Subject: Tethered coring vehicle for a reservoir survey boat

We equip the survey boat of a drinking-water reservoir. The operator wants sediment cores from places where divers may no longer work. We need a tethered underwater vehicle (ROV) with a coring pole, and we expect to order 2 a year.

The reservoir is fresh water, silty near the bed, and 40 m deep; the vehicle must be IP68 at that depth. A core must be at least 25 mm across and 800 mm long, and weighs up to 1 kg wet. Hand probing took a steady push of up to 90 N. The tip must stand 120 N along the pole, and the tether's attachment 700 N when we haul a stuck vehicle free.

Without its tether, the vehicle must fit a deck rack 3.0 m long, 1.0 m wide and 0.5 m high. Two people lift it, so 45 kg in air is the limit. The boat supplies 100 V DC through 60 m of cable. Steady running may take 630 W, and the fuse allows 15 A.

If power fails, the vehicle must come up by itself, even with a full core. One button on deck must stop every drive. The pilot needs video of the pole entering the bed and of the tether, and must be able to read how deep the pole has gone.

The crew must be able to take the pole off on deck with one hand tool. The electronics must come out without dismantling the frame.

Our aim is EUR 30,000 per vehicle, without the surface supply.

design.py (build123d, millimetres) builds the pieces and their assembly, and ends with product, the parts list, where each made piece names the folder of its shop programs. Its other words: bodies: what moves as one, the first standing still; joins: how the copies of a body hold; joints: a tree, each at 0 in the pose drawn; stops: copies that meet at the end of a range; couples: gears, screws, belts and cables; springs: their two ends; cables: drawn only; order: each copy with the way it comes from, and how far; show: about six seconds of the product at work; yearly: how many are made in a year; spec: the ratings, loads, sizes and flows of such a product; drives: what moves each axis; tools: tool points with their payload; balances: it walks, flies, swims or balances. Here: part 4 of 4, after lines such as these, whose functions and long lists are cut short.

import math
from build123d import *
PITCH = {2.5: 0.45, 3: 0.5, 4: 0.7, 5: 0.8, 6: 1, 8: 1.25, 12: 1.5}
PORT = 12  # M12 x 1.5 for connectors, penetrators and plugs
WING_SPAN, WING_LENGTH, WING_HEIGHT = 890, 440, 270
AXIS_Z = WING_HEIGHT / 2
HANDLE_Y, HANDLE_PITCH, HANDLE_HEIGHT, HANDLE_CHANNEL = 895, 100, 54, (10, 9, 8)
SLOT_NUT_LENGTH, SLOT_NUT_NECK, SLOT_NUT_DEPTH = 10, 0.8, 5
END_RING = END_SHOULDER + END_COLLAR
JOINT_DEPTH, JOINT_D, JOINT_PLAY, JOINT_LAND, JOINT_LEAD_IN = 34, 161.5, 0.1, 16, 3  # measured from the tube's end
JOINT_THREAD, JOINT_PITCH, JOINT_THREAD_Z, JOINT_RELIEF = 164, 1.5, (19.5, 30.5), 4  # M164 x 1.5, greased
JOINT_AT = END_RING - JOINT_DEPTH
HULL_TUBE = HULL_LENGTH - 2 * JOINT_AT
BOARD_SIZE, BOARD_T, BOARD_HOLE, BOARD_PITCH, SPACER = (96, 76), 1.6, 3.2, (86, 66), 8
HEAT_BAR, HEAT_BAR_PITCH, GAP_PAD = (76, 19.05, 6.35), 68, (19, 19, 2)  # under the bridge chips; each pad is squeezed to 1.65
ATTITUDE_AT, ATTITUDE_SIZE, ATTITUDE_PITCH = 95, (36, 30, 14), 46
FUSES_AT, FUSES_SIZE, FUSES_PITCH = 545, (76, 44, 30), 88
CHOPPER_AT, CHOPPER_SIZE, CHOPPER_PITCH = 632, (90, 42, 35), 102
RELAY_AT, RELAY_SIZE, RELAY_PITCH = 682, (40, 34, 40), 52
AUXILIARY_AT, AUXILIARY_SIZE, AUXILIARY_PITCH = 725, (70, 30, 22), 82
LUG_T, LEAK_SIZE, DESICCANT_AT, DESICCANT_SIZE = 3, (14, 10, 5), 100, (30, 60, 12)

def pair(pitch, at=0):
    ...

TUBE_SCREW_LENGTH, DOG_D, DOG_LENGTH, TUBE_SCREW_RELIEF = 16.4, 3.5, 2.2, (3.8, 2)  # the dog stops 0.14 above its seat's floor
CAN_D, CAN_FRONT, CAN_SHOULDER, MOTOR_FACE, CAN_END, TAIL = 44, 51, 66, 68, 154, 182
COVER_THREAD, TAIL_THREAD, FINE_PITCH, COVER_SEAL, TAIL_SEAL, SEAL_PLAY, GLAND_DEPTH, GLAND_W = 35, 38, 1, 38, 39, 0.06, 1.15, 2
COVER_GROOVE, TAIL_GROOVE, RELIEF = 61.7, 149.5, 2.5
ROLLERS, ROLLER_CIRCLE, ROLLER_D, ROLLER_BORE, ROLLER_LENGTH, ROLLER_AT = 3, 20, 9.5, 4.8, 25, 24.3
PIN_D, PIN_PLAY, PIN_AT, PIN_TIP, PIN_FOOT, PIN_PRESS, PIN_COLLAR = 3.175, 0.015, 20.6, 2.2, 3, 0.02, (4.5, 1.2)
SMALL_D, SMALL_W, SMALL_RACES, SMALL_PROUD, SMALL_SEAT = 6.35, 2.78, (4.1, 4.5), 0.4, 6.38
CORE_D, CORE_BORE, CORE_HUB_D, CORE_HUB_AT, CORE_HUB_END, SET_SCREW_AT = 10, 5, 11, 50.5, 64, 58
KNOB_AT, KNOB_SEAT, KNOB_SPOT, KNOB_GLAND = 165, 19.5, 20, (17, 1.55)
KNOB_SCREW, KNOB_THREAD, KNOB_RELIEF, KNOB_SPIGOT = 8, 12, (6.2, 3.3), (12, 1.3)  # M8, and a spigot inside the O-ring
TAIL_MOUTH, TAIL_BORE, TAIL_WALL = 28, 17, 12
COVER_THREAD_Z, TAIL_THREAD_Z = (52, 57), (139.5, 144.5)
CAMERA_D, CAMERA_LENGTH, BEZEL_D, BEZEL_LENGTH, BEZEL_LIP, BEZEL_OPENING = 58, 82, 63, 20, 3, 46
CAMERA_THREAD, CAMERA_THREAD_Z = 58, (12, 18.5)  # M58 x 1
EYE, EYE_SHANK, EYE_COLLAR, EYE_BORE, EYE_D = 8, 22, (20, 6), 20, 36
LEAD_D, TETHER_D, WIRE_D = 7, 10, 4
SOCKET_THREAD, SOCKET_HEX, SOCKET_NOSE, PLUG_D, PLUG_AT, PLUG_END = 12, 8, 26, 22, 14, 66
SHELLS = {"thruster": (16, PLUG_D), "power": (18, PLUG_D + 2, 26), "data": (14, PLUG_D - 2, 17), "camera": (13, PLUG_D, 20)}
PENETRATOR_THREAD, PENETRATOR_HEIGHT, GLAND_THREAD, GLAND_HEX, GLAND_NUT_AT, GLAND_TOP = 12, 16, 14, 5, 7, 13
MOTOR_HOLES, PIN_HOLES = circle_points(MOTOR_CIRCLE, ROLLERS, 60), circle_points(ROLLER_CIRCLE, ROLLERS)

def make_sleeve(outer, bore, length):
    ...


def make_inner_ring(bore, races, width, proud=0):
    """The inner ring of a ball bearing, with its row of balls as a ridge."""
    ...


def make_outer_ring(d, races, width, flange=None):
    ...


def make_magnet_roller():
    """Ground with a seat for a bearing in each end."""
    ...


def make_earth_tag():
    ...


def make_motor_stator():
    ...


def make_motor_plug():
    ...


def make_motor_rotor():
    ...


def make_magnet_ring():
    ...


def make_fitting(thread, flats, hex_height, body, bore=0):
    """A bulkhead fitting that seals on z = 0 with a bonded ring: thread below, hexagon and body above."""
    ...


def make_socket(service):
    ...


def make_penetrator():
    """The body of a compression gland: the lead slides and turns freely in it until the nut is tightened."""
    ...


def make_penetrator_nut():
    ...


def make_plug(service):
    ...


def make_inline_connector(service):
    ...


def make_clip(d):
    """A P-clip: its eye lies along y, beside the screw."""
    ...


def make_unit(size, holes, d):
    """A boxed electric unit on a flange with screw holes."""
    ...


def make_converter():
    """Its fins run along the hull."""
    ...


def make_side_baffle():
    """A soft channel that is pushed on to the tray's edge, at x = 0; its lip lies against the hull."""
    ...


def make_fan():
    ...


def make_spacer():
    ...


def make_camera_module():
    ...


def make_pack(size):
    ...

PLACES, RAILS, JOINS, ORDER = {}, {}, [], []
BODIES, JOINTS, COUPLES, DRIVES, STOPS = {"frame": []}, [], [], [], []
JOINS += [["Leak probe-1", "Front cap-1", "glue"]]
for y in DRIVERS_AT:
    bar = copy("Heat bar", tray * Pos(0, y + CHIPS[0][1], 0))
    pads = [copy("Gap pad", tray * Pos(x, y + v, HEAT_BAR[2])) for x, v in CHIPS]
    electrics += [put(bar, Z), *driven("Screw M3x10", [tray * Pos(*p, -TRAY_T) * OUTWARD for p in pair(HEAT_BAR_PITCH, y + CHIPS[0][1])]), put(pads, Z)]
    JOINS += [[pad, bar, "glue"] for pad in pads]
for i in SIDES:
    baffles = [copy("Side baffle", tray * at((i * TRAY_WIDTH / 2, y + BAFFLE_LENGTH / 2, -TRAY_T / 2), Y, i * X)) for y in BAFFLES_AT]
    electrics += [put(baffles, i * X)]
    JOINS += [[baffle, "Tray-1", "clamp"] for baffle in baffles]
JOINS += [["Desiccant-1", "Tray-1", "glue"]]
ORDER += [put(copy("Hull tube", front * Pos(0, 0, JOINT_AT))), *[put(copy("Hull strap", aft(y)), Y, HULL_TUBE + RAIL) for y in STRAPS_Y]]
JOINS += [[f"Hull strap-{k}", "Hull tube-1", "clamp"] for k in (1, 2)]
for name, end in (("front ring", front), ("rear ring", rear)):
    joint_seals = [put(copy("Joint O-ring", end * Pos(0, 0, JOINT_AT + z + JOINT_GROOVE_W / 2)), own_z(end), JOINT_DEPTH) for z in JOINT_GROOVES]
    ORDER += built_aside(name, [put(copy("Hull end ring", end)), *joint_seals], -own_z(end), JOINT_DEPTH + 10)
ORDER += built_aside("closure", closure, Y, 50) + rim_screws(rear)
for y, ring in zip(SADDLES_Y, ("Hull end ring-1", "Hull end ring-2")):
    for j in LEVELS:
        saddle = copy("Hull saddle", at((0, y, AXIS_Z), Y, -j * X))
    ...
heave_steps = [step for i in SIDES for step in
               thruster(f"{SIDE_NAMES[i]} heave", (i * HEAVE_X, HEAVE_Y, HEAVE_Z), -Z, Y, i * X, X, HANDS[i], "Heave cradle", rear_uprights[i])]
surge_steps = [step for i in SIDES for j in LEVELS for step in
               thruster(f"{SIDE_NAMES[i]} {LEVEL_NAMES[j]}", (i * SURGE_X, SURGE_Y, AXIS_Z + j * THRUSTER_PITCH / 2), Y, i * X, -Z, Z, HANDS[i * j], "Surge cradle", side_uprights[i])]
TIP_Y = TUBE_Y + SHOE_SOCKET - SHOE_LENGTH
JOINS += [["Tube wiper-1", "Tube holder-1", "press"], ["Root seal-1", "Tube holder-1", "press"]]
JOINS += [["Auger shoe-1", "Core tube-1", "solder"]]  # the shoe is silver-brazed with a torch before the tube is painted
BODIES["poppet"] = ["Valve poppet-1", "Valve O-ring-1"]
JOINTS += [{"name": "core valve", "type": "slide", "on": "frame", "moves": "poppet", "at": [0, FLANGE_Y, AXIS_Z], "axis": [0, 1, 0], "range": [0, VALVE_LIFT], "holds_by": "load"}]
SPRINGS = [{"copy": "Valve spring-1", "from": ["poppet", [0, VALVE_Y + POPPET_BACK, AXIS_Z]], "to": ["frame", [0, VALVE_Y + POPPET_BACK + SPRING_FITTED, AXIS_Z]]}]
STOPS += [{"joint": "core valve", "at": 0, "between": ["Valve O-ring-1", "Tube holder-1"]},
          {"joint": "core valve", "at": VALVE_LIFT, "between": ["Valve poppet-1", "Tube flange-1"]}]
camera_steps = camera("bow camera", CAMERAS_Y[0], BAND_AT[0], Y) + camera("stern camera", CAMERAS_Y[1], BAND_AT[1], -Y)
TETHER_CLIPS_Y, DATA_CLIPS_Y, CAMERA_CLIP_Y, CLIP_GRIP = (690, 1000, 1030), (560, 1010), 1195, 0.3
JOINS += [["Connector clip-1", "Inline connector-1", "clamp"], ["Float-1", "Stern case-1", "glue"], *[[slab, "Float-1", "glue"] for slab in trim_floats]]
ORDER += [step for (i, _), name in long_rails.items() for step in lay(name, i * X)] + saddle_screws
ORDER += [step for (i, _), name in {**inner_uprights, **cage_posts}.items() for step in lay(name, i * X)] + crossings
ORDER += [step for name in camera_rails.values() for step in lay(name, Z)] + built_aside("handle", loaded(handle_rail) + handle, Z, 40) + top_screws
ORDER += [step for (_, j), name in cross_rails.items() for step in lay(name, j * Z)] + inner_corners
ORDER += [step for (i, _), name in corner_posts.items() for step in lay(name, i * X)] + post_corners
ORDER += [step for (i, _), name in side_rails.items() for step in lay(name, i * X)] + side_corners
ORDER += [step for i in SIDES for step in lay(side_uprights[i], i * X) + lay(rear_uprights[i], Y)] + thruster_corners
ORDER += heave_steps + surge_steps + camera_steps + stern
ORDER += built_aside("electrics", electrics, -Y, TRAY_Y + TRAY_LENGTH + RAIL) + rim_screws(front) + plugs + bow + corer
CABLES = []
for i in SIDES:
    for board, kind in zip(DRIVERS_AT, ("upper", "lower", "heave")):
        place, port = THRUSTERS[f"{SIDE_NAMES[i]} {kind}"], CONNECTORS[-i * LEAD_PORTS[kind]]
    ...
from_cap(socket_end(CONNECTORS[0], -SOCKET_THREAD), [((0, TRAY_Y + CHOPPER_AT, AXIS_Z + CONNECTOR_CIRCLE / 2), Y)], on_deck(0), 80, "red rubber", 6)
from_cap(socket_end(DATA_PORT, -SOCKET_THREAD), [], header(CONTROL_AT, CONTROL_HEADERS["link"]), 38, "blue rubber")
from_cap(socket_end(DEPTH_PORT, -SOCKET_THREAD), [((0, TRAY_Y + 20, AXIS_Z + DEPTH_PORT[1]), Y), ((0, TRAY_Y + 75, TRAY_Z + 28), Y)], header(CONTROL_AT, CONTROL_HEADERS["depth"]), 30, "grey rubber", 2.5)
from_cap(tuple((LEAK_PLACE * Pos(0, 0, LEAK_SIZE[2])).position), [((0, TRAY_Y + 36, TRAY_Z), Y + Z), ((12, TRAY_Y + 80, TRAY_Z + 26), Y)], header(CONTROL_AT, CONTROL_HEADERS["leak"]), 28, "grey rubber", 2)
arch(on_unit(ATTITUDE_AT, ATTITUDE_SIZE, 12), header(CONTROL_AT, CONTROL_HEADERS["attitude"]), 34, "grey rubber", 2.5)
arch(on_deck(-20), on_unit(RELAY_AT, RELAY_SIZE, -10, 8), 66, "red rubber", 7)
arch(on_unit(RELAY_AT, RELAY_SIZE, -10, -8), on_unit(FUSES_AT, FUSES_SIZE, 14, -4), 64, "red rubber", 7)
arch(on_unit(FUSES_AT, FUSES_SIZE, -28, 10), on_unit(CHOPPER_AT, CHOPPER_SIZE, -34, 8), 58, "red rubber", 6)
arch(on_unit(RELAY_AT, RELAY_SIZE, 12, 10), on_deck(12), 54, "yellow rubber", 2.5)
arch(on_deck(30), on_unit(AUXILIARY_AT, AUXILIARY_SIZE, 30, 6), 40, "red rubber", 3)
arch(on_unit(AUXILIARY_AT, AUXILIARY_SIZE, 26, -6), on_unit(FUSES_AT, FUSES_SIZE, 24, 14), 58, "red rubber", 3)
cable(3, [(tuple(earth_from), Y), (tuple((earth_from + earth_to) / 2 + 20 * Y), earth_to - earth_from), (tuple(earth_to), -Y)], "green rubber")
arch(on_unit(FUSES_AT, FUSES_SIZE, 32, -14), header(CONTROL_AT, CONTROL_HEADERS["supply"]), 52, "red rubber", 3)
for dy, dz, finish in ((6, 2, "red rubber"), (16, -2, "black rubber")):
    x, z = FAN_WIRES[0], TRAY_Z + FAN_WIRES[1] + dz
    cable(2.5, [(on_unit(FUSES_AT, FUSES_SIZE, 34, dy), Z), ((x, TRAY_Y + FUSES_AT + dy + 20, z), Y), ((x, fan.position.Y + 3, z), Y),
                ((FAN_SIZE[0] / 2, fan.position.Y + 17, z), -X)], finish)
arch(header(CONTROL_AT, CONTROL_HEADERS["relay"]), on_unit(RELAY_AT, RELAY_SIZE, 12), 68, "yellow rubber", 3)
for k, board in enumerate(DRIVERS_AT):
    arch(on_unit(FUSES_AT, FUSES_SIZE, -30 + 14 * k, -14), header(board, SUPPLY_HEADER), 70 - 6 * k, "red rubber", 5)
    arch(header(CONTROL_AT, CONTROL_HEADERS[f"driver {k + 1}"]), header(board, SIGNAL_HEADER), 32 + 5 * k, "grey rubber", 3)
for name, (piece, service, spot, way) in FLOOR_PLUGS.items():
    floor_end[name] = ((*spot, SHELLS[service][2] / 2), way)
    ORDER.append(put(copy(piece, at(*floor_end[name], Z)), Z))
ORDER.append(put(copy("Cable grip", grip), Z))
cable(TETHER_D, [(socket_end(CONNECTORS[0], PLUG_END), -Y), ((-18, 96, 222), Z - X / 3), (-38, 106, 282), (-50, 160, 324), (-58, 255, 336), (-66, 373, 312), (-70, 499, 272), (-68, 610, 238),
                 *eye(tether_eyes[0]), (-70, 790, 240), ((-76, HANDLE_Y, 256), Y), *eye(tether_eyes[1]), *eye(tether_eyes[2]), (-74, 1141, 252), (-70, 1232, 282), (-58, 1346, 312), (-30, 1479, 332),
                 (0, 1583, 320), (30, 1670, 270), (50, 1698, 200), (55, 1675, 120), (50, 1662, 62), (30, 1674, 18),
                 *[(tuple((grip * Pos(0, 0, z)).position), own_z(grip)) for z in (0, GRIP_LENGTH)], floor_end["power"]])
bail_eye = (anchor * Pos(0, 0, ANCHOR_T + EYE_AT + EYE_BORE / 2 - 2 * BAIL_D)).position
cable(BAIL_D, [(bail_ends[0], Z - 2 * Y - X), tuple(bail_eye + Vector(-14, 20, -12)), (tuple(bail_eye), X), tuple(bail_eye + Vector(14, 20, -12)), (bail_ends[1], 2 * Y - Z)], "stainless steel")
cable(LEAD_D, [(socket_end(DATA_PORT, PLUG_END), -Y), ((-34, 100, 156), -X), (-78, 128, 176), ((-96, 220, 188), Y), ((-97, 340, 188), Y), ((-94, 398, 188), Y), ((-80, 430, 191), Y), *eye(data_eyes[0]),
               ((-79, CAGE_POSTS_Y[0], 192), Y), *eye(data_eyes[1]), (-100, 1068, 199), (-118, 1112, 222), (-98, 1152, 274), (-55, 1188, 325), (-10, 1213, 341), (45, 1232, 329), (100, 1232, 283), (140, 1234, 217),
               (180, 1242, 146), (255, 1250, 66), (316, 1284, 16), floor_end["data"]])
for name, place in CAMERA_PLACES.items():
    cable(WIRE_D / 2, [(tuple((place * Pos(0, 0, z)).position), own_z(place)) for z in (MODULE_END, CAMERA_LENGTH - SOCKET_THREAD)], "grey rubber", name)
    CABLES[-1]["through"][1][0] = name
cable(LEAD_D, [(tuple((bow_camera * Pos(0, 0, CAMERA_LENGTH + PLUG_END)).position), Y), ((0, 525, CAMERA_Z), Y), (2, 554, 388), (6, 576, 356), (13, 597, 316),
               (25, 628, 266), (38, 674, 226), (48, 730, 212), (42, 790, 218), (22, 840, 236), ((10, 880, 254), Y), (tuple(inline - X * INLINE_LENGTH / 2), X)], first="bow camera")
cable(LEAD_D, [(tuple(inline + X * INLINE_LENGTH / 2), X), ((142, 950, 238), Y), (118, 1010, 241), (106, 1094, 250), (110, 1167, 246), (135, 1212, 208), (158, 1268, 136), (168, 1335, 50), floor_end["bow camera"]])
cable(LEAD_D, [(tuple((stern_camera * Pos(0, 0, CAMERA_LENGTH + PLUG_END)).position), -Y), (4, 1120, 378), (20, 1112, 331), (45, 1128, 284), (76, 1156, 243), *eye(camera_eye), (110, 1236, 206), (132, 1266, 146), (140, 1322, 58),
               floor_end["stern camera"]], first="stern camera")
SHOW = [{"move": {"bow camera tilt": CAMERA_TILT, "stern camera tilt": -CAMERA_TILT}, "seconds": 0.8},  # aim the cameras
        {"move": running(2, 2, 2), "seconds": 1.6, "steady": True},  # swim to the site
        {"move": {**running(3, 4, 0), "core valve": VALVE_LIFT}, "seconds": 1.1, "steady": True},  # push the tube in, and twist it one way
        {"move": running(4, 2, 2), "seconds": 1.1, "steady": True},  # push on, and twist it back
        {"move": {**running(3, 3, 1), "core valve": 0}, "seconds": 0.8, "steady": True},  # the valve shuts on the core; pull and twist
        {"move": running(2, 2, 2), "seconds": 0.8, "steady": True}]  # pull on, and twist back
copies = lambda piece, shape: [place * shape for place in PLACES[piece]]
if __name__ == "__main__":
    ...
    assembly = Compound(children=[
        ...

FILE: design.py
        *copies("Small inner ring", make_inner_ring(PIN_D, SMALL_RACES, SMALL_W, SMALL_PROUD)),  # Small inner ring
        *copies("Small outer ring", make_outer_ring(SMALL_D, SMALL_RACES, SMALL_W)),  # Small outer ring
        *copies("Motor stator", make_motor_stator()),  # Motor stator
        *copies("Motor rotor", make_motor_rotor()),  # Motor rotor
        *copies("Motor plug", make_motor_plug()),  # Motor plug
        *copies("Magnet core", make_sleeve(CORE_D, CORE_BORE, ROLLER_LENGTH)),  # Magnet core
        *copies("Magnet roller", make_magnet_roller()),  # Magnet roller
        *copies("Magnet ring", make_magnet_ring()),  # Magnet ring
        *copies("Penetrator", make_penetrator()),  # Penetrator
        *copies("Penetrator nut", make_penetrator_nut()),  # Penetrator nut
        *copies("Bulkhead socket", make_socket("thruster")),  # Bulkhead socket
        *copies("Cable plug", make_plug("thruster")),  # Cable plug
        *copies("Power socket", make_socket("power")),  # Power socket
        *copies("Power plug", make_plug("power")),  # Power plug
        *copies("Data socket", make_socket("data")),  # Data socket
        *copies("Data plug", make_plug("data")),  # Data plug
        *copies("Camera socket", make_socket("camera")),  # Camera socket
        *copies("Camera plug", make_plug("camera")),  # Camera plug
        *copies("Inline connector", make_inline_connector("camera")),  # Inline connector
        *copies("Data connector", make_inline_connector("data")),  # Data connector
        *copies("Surface plug", make_inline_connector("power")),  # Surface plug
        *copies("Earth tag", make_earth_tag()),  # Earth tag
        *copies("Depth sensor", make_fitting(SOCKET_THREAD, 17, 6, [(14, 6), (14, 10)])),  # Depth sensor
        *copies("Relief valve", make_fitting(SOCKET_THREAD, 19, 6, [(17, 6), (17, 14)])),  # Relief valve
        *copies("Test plug", make_fitting(SOCKET_THREAD, 17, 6, [(14, 6), (13, 7)])),  # Test plug
        *copies("Leak probe", make_pack(LEAK_SIZE)),  # Leak probe
        *copies("Desiccant", make_pack(DESICCANT_SIZE)),  # Desiccant
        *copies("Attitude sensor", make_unit(ATTITUDE_SIZE, pair(ATTITUDE_PITCH), 3)),  # Attitude sensor
        *copies("Fuse block", make_unit(FUSES_SIZE, pair(FUSES_PITCH), 4)),  # Fuse block
        *copies("Stop relay", make_unit(RELAY_SIZE, pair(RELAY_PITCH), 4)),  # Stop relay
        *copies("Converter", make_converter()),  # Converter
        *copies("Control converter", make_unit(AUXILIARY_SIZE, pair(AUXILIARY_PITCH), 4)),  # Control converter
        *copies("Brake chopper", make_unit(CHOPPER_SIZE, pair(CHOPPER_PITCH), 4)),  # Brake chopper
        *copies("Fan", make_fan()),  # Fan
        *copies("Side baffle", make_side_baffle()),  # Side baffle
        *copies("Gap pad", make_pack(GAP_PAD)),  # Gap pad
        *copies("Board spacer", make_spacer()),  # Board spacer
        *copies("Camera module", make_camera_module()),  # Camera module
        *copies("Tether clip", make_clip(TETHER_D - CLIP_GRIP)),  # Tether clip
        *copies("Lead clip", make_clip(LEAD_D - CLIP_GRIP)),  # Lead clip
        *copies("Connector clip", make_clip(SHELLS["camera"][2])),  # Connector clip
    ])

ALLOY, ALLOY_RAIL = "aluminium 6061-T6", "aluminium 6063-T6"
STAINLESS, SPRING_STEEL, BRONZE = "stainless steel 316", "stainless steel 304", "phosphor bronze"
ACETAL, NYLON, NITRILE, BLACK = "acetal (POM)", "PA12", "rubber NBR", "black anodised"
MOTOR = "brushed DC motor 35 x 71, 24 V 90 W"
SMALL_BEARING = "ball bearing R144ZZ EE, 3.175 x 6.35 x 2.78, shielded and greased, extended inner ring"
WET_BEARING = "flanged ball bearing F688, 8 x 16 x 5, full ceramic (silicon nitride), PEEK cage, open, water-lubricated"
MAGNET_GEAR = "magnetic planetary reducer set 3.5:1 (core, rollers and ring)"


def thread(male, d, start, end, x=0, y=0, pitch=None):
    return {"male": male, "d": d, "pitch": pitch or PITCH[d], "from": [x, y, start], "to": [x, y, end]}


def made(folder, material, finish, *threads):
    return {"folder": folder, "material": material, "finish": finish, **({"threads": list(threads)} if threads else {})}


def bought(name, material, finish, grams, *threads):
    return {"bought": name, "material": material, "finish": finish, "grams": grams, **({"threads": list(threads)} if threads else {})}


def a4(name):
    return {"bought": name, "material": STAINLESS, "finish": "stainless steel"}

def o_ring(size):
    return {"bought": "ORING " + size, "material": NITRILE, "finish": "black rubber"}


def fitting(name, finish, grams, length):
    return bought(name, STAINLESS, finish, grams, thread(True, PORT, 0, -length))


def socket(service, name):
    return bought(f"wet-mate bulkhead socket M12 with bonded seal, {name}", STAINLESS, "brass", 40,
                  thread(True, PORT, 0, -SOCKET_THREAD), thread(True, SHELLS[service][0], SOCKET_NOSE, SOCKET_HEX, pitch=FINE_PITCH))


def plug(service, name, finish="#f0301e plastic"):
    return bought(f"wet-mate keyed cable plug with locking sleeve, {name}", ACETAL, finish, 30, thread(False, SHELLS[service][0], PLUG_AT, SOCKET_NOSE, pitch=FINE_PITCH))


product = {
    "name": "Core-sampling ROV",
    "yearly": 2,
    "pieces": {
        "Long rail": made("long_rail", ALLOY_RAIL, BLACK),
        "Cage post": made("cage_post", ALLOY_RAIL, BLACK),
        "Upright": made("upright", ALLOY_RAIL, BLACK),
        "Cross rail": made("cross_rail", ALLOY_RAIL, BLACK),
        "Corner post": made("corner_post", ALLOY_RAIL, BLACK),
        "Side rail": made("side_rail", ALLOY_RAIL, BLACK),
        "Camera rail": made("camera_rail", ALLOY_RAIL, BLACK),
        "Handle rail": made("handle_rail", ALLOY_RAIL, BLACK),
        "Hull saddle": made("hull_saddle", ACETAL, "black plastic"),
        "Hull tube": made("hull_tube", ALLOY, "aluminium", thread(True, JOINT_THREAD, *JOINT_THREAD_Z, pitch=JOINT_PITCH),
                          thread(True, JOINT_THREAD, *[HULL_TUBE - z for z in JOINT_THREAD_Z], pitch=JOINT_PITCH)),
        "Hull end ring": made("hull_end_ring", ALLOY, "aluminium", thread(False, JOINT_THREAD, END_RING, JOINT_AT + JOINT_LAND + JOINT_RELIEF, pitch=JOINT_PITCH)),
        "Front cap": made("front_cap", ALLOY, BLACK),
        "Rear cap": made("rear_cap", ALLOY, BLACK),
        "Tray": made("tray", ALLOY, "aluminium"),
        "Tray foot": made("tray_foot", NYLON, "white plastic"),
        "Fan bulkhead": made("fan_bulkhead", NYLON, "white plastic"),
        "Heat bar": made("heat_bar", ALLOY, "aluminium"),
        "Driver board": made("driver_board", "FR4", "green"),
        "Control board": made("control_board", "FR4", "green"),
        "Bow plate": made("bow_plate", ALLOY, "aluminium"),
        "Flange ring": made("flange_ring", ACETAL, "black plastic"),
        "Tube flange": made("tube_flange", ALLOY, "aluminium"),
        "Holder shim": made("holder_shim", ACETAL, "black plastic"),
        "Tube holder": made("tube_holder", ALLOY, "aluminium"),
        "Root seal": made("root_seal", "silicone", "black rubber"),
        "Valve poppet": made("valve_poppet", ACETAL, "white plastic"),
        "Valve spring": made("valve_spring", SPRING_STEEL, "stainless steel"),
        "Tube screw": made("tube_screw", STAINLESS, "stainless steel", thread(True, 5, DOG_LENGTH - TUBE_SCREW_LENGTH, -TUBE_SCREW_RELIEF[1])),
        "Core tube": made("core_tube", STAINLESS, "#e6ee3c paint"),
        "Auger shoe": made("auger_shoe", STAINLESS, "stainless steel"),
        "Motor can": made("motor_can", ALLOY, BLACK, thread(True, COVER_THREAD, CAN_FRONT, COVER_THREAD_Z[1], pitch=FINE_PITCH),
                          thread(False, TAIL_THREAD, CAN_END - 7, TAIL_THREAD_Z[0] - 0.5, pitch=FINE_PITCH)),
        "Sealed cover": made("sealed_cover", STAINLESS, "stainless steel", thread(False, COVER_THREAD, CAN_SHOULDER - 7, COVER_THREAD_Z[0], pitch=FINE_PITCH)),
        "Tail cap": made("tail_cap", ALLOY, BLACK, thread(True, TAIL_THREAD, *TAIL_THREAD_Z, pitch=FINE_PITCH),
                         {**thread(False, KNOB_SCREW, 0, 0), "from": [KNOB_SEAT - KNOB_GLAND[1], 0, KNOB_AT], "to": [TAIL_BORE / 2 - 1, 0, KNOB_AT]}),
        "Port knob": made("port_knob", ALLOY, BLACK, thread(True, KNOB_SCREW, -KNOB_THREAD, -KNOB_RELIEF[1])),
        "Core shaft": made("core_shaft", STAINLESS, "stainless steel"),
        "Pin plate": made("pin_plate", BRONZE, "bronze"),
        "Roller pin": made("roller_pin", STAINLESS, "stainless steel"),
        "Bearing carrier": made("bearing_carrier", ALLOY, BLACK),
        "Stub spacer": made("stub_spacer", STAINLESS, "stainless steel"),
        "Nose disc": made("nose_disc", ACETAL, "#e0c81e plastic"),
        "Right propeller": made("right_propeller", NYLON, "#0e2a14 plastic"),
        "Left propeller": made("left_propeller", NYLON, "#0e2a14 plastic"),
        "Duct": made("duct", NYLON, "black plastic"),
        "Surge cradle": made("surge_cradle", NYLON, "black plastic"),
        "Heave cradle": made("heave_cradle", NYLON, "black plastic"),
        "Cradle strap": made("cradle_strap", NYLON, "black plastic"),
        "Camera housing": made("camera_housing", ALLOY, "aluminium", thread(True, CAMERA_THREAD, *CAMERA_THREAD_Z, pitch=FINE_PITCH)),
        "Camera lid": made("camera_lid", ALLOY, BLACK),
        "Camera bezel": made("camera_bezel", ALLOY, "aluminium", thread(False, CAMERA_THREAD, BEZEL_LENGTH, CAMERA_THREAD_Z[0] - 1 + RELIEF, pitch=FINE_PITCH)),
        "Camera window": made("camera_window", "acrylic", "clear"),
        "Camera band": made("camera_band", ALLOY, "aluminium"),
        "Camera post": made("camera_post", ALLOY, "aluminium"),
        "Post angle": made("post_angle", ALLOY, "aluminium"),
        "Stern case": made("stern_case", "PETG", "#f5261e plastic"),
        "Stern lid": made("stern_lid", "PETG", "#f8504a plastic"),
        "Tether anchor": made("tether_anchor", ALLOY, BLACK),
        "Float": made("float", "foam", "white foam"),
        "Trim float": made("trim_float", "foam", "white foam"),
        "Screw M2.5x8": a4("ISO4762 M2.5x8"),
        "Screw M3x6": a4("ISO4762 M3x6"),
        "Screw M3x8": a4("ISO4762 M3x8"),
        "Screw M3x10": a4("ISO4762 M3x10"),
        "Screw M4x8": a4("ISO4762 M4x8"),
        "Screw M4x10": a4("ISO4762 M4x10"),
        "Screw M4x16": a4("ISO4762 M4x16"),
        "Screw M4x20": a4("ISO4762 M4x20"),
        "Screw M4x25": a4("ISO4762 M4x25"),
        "Screw M4x35": a4("ISO4762 M4x35"),
        "Screw M5x8": a4("ISO4762 M5x8"),
        "Screw M5x10": a4("ISO4762 M5x10"),
        "Screw M5x12": a4("ISO4762 M5x12"),
        "Screw M5x14": a4("ISO4762 M5x14"),
        "Screw M5x16": a4("ISO4762 M5x16"),
        "Screw M5x20": a4("ISO4762 M5x20"),
        "Screw M5x22": a4("ISO4762 M5x22"),
        "Screw M5x25": a4("ISO4762 M5x25"),
        "Tapping screw 3.5x13": a4("TAPPING 3.5x13"),
        "Tapping screw 3.5x16": a4("TAPPING 3.5x16"),
        "Sunk screw M3x10": a4("ISO10642 M3x10"),
        "Set screw M3x3": a4("ISO4026 M3x3"),
        "Lock nut M4": a4("ISO10511 M4"),
        "Lock nut M5": a4("ISO7040 M5"),
        "Lock nut M8": a4("ISO7040 M8"),
        "Lifting eye": bought("shoulder eye bolt M8 x 22, 140 kg", STAINLESS, "stainless steel", 60, thread(True, EYE, 0, -EYE_SHANK)),
        "Cable grip": bought("wire-mesh cable grip with bail, for 10 mm, 200 kg", STAINLESS, "stainless steel", 25),
        "Washer M5": a4("ISO7089 M5"),
        "Small washer M5": bought("small washer ISO 7092 M5, 9 x 5.3 x 1", STAINLESS, "stainless steel", 0.3),
        "Slot nut": bought("slot nut M5 for slot 6", STAINLESS, "stainless steel", 2, thread(False, 5, -SLOT_NUT_NECK, -SLOT_NUT_DEPTH)),
        "Corner bracket": bought("corner bracket 30 x 30 x 20 for slot 6", "aluminium A380", "aluminium", 16),
        "Handle": bought("bow handle, 100 between M5 inserts", "PA6-GF30", "#f2601a plastic", 60, *[thread(False, 5, 0, 13, *p) for p in pair(HANDLE_PITCH)]),
        "Hull strap": bought("band clamp 18 wide with buckle", "PA6", "#e6f02c plastic", 18),
        "Hull O-ring": o_ring("152x3.5"),
        "Joint O-ring": o_ring("161x2.5"),
        "Cover O-ring": o_ring("35x1.5"),
        "Tail O-ring": o_ring("36x1.5"),
        "Port O-ring": o_ring("12x2"),
        "Window O-ring": o_ring("50x2"),
        "Lid O-ring": o_ring("29x1.5"),
        "Valve O-ring": o_ring("18x3"),
        "Tube wiper": bought("rod wiper seal 35 x 42 x 5", NITRILE, "black rubber", 3),
        "Bearing inner ring": bought(WET_BEARING, "silicon nitride", "dark grey plastic", 0.8),
        "Bearing outer ring": bought(WET_BEARING, "silicon nitride", "dark grey plastic", 1.2),
        "Small inner ring": bought(SMALL_BEARING, "stainless steel 420", "stainless steel", 0.15),
        "Small outer ring": bought(SMALL_BEARING, "stainless steel 420", "stainless steel", 0.3),
        "Motor stator": bought(MOTOR, "steel", "zinc steel", 250, *[thread(False, 2.5, MOTOR_FACE, MOTOR_FACE + 6, *p) for p in MOTOR_HOLES]),
        "Motor rotor": bought(MOTOR, "steel", "copper", 90),
        "Motor plug": bought("keyed plug, 2 poles, 10 A", "PA6", "white plastic", 2),
        "Magnet core": bought(MAGNET_GEAR, "neodymium", "nickel", 11),
        "Magnet roller": bought(MAGNET_GEAR, "neodymium", "nickel", 9.5),
        "Magnet ring": bought(MAGNET_GEAR, "neodymium", "black epoxy", 46),
        "Penetrator": bought("compression gland M12 with bonded seal, for 7 mm cable, 30 bar", STAINLESS, "dark grey paint", 12,
                             thread(True, PORT, 0, -PENETRATOR_THREAD), thread(True, GLAND_THREAD, GLAND_TOP, GLAND_HEX, pitch=FINE_PITCH)),
        "Penetrator nut": bought("gland nut M14 x 1 with sealing insert", STAINLESS, "dark grey paint", 7, thread(False, GLAND_THREAD, GLAND_NUT_AT, GLAND_TOP, pitch=FINE_PITCH)),
        "Bulkhead socket": socket("thruster", "2 poles, 10 A"),
        "Cable plug": plug("thruster", "2 poles, 10 A"),
        "Power socket": socket("power", "2 poles and earth, 300 V 20 A"),
        "Power plug": plug("power", "2 poles and earth, 300 V 20 A"),
        "Data socket": socket("data", "5 poles, 3 A"),
        "Data plug": plug("data", "5 poles, 3 A"),
        "Camera socket": socket("camera", "4 poles, 3 A"),
        "Camera plug": plug("camera", "4 poles, 3 A", "black plastic"),
        "Inline connector": bought("wet-mate inline connector with locking sleeve, 4 poles, 3 A", ACETAL, "#f84a1e plastic", 35),
        "Data connector": bought("wet-mate inline connector with locking sleeve, 5 poles, 3 A", ACETAL, "#f84a1e plastic", 30),
        "Surface plug": bought("supply plug, 2 poles and earth, 300 V 20 A", ACETAL, "#f84a1e plastic", 50),
        "Earth tag": bought("ring terminal M4 for the earth wire, toothed", "copper", "tin", 1),
        "Depth sensor": fitting("depth sensor 30 bar I2C 5 V, M12 with bonded seal", "stainless steel", 20, SOCKET_THREAD),
        "Relief valve": fitting("pressure relief valve M12 with bonded seal", "stainless steel", 30, SOCKET_THREAD),
        "Test plug": fitting("vacuum test plug M12 with bonded seal", "stainless steel", 22, SOCKET_THREAD),
        "Leak probe": bought("leak probe, self-adhesive", "ABS", "blue plastic", 2),
        "Desiccant": bought("silica gel pack, self-adhesive", "PET", "white plastic", 20),
        "Attitude sensor": bought("attitude and heading sensor 5 V 0.3 W", "ABS", "orange plastic", 25),
        "Fuse block": bought("fuse block with return bar, 3 x 15 A and a separate 2 A, 32 V", "PBT-GF30 V0", "black plastic", 110),
        "Stop relay": bought("power relay 50 A with auxiliary contact, coil 24 V 2 W", "PBT-GF30 V0", "grey plastic", 70),
        "Converter": bought("isolated DC-DC converter 72-144 V to 24 V 1000 W, fused, enable input, soft start, finned case", ALLOY, "aluminium", 1050),
        "Control converter": bought("isolated DC-DC converter 43-160 V to 24 V 20 W, fused", ALLOY, "aluminium", 90),
        "Brake chopper": bought("shunt regulator 26.5 V, 30 A peak, with its braking resistor", ALLOY, "aluminium", 160),
        "Fan": bought("fan 60 x 60 x 25, 24 V 2 W", "PBT-GF30 V0", "black plastic", 60),
        "Side baffle": bought("push-on edge trim with side lip, for 5 mm plate, cut to length", "silicone", "black rubber", 13),
        "Gap pad": bought("thermal gap pad 19 x 19 x 2, putty type, 6 W/mK, self-adhesive", "silicone", "grey rubber", 2),
        "Board spacer": bought("hexagon spacer M3 x 8, male-female", "brass C360", "brass", 1.5, thread(True, 3, 0, -5), thread(False, 3, SPACER, 2)),
        "Camera module": bought("colour video camera module, 1080 lines, 12 V 1.5 W, with lens of 75 degrees vertical view in air", "ABS", "dark grey plastic", 45),
        "Tether clip": bought("P-clamp 10, stainless with EPDM liner", STAINLESS, "black rubber", 7),
        "Lead clip": bought("P-clamp 7, stainless with EPDM liner", STAINLESS, "black rubber", 6),
        "Connector clip": bought("P-clip 20", "PA6", "#f84a1e plastic", 3),
    },
    "bodies": BODIES,
    "joins": JOINS,
    "joints": JOINTS,
    "stops": STOPS,
    "springs": SPRINGS,
    "couples": COUPLES,
    "drives": DRIVES,
    "tools": [{"on": "Auger shoe-1", "at": [0, TIP_Y, AXIS_Z], "payload_kg": 1}],
    "balances": True,
    "cables": CABLES,
    "order": ORDER,
    "show": SHOW,
    "spec": {"grams": 34000,
             "size": [WING_SPAN, 2910, 435],  # 2600 long without the tether's grip and plug
             "volts": 100, "watts": 630, "ip": 68,
             "loads": [{"on": "Auger shoe-1", "newtons": 120, "way": [0, 1, 0], "at": [0, TIP_Y, AXIS_Z]},
                       {"on": "Lifting eye-1", "newtons": 700, "way": [0, 1, 0], "at": list(bail_eye)}]},  # twice the weight in air
}
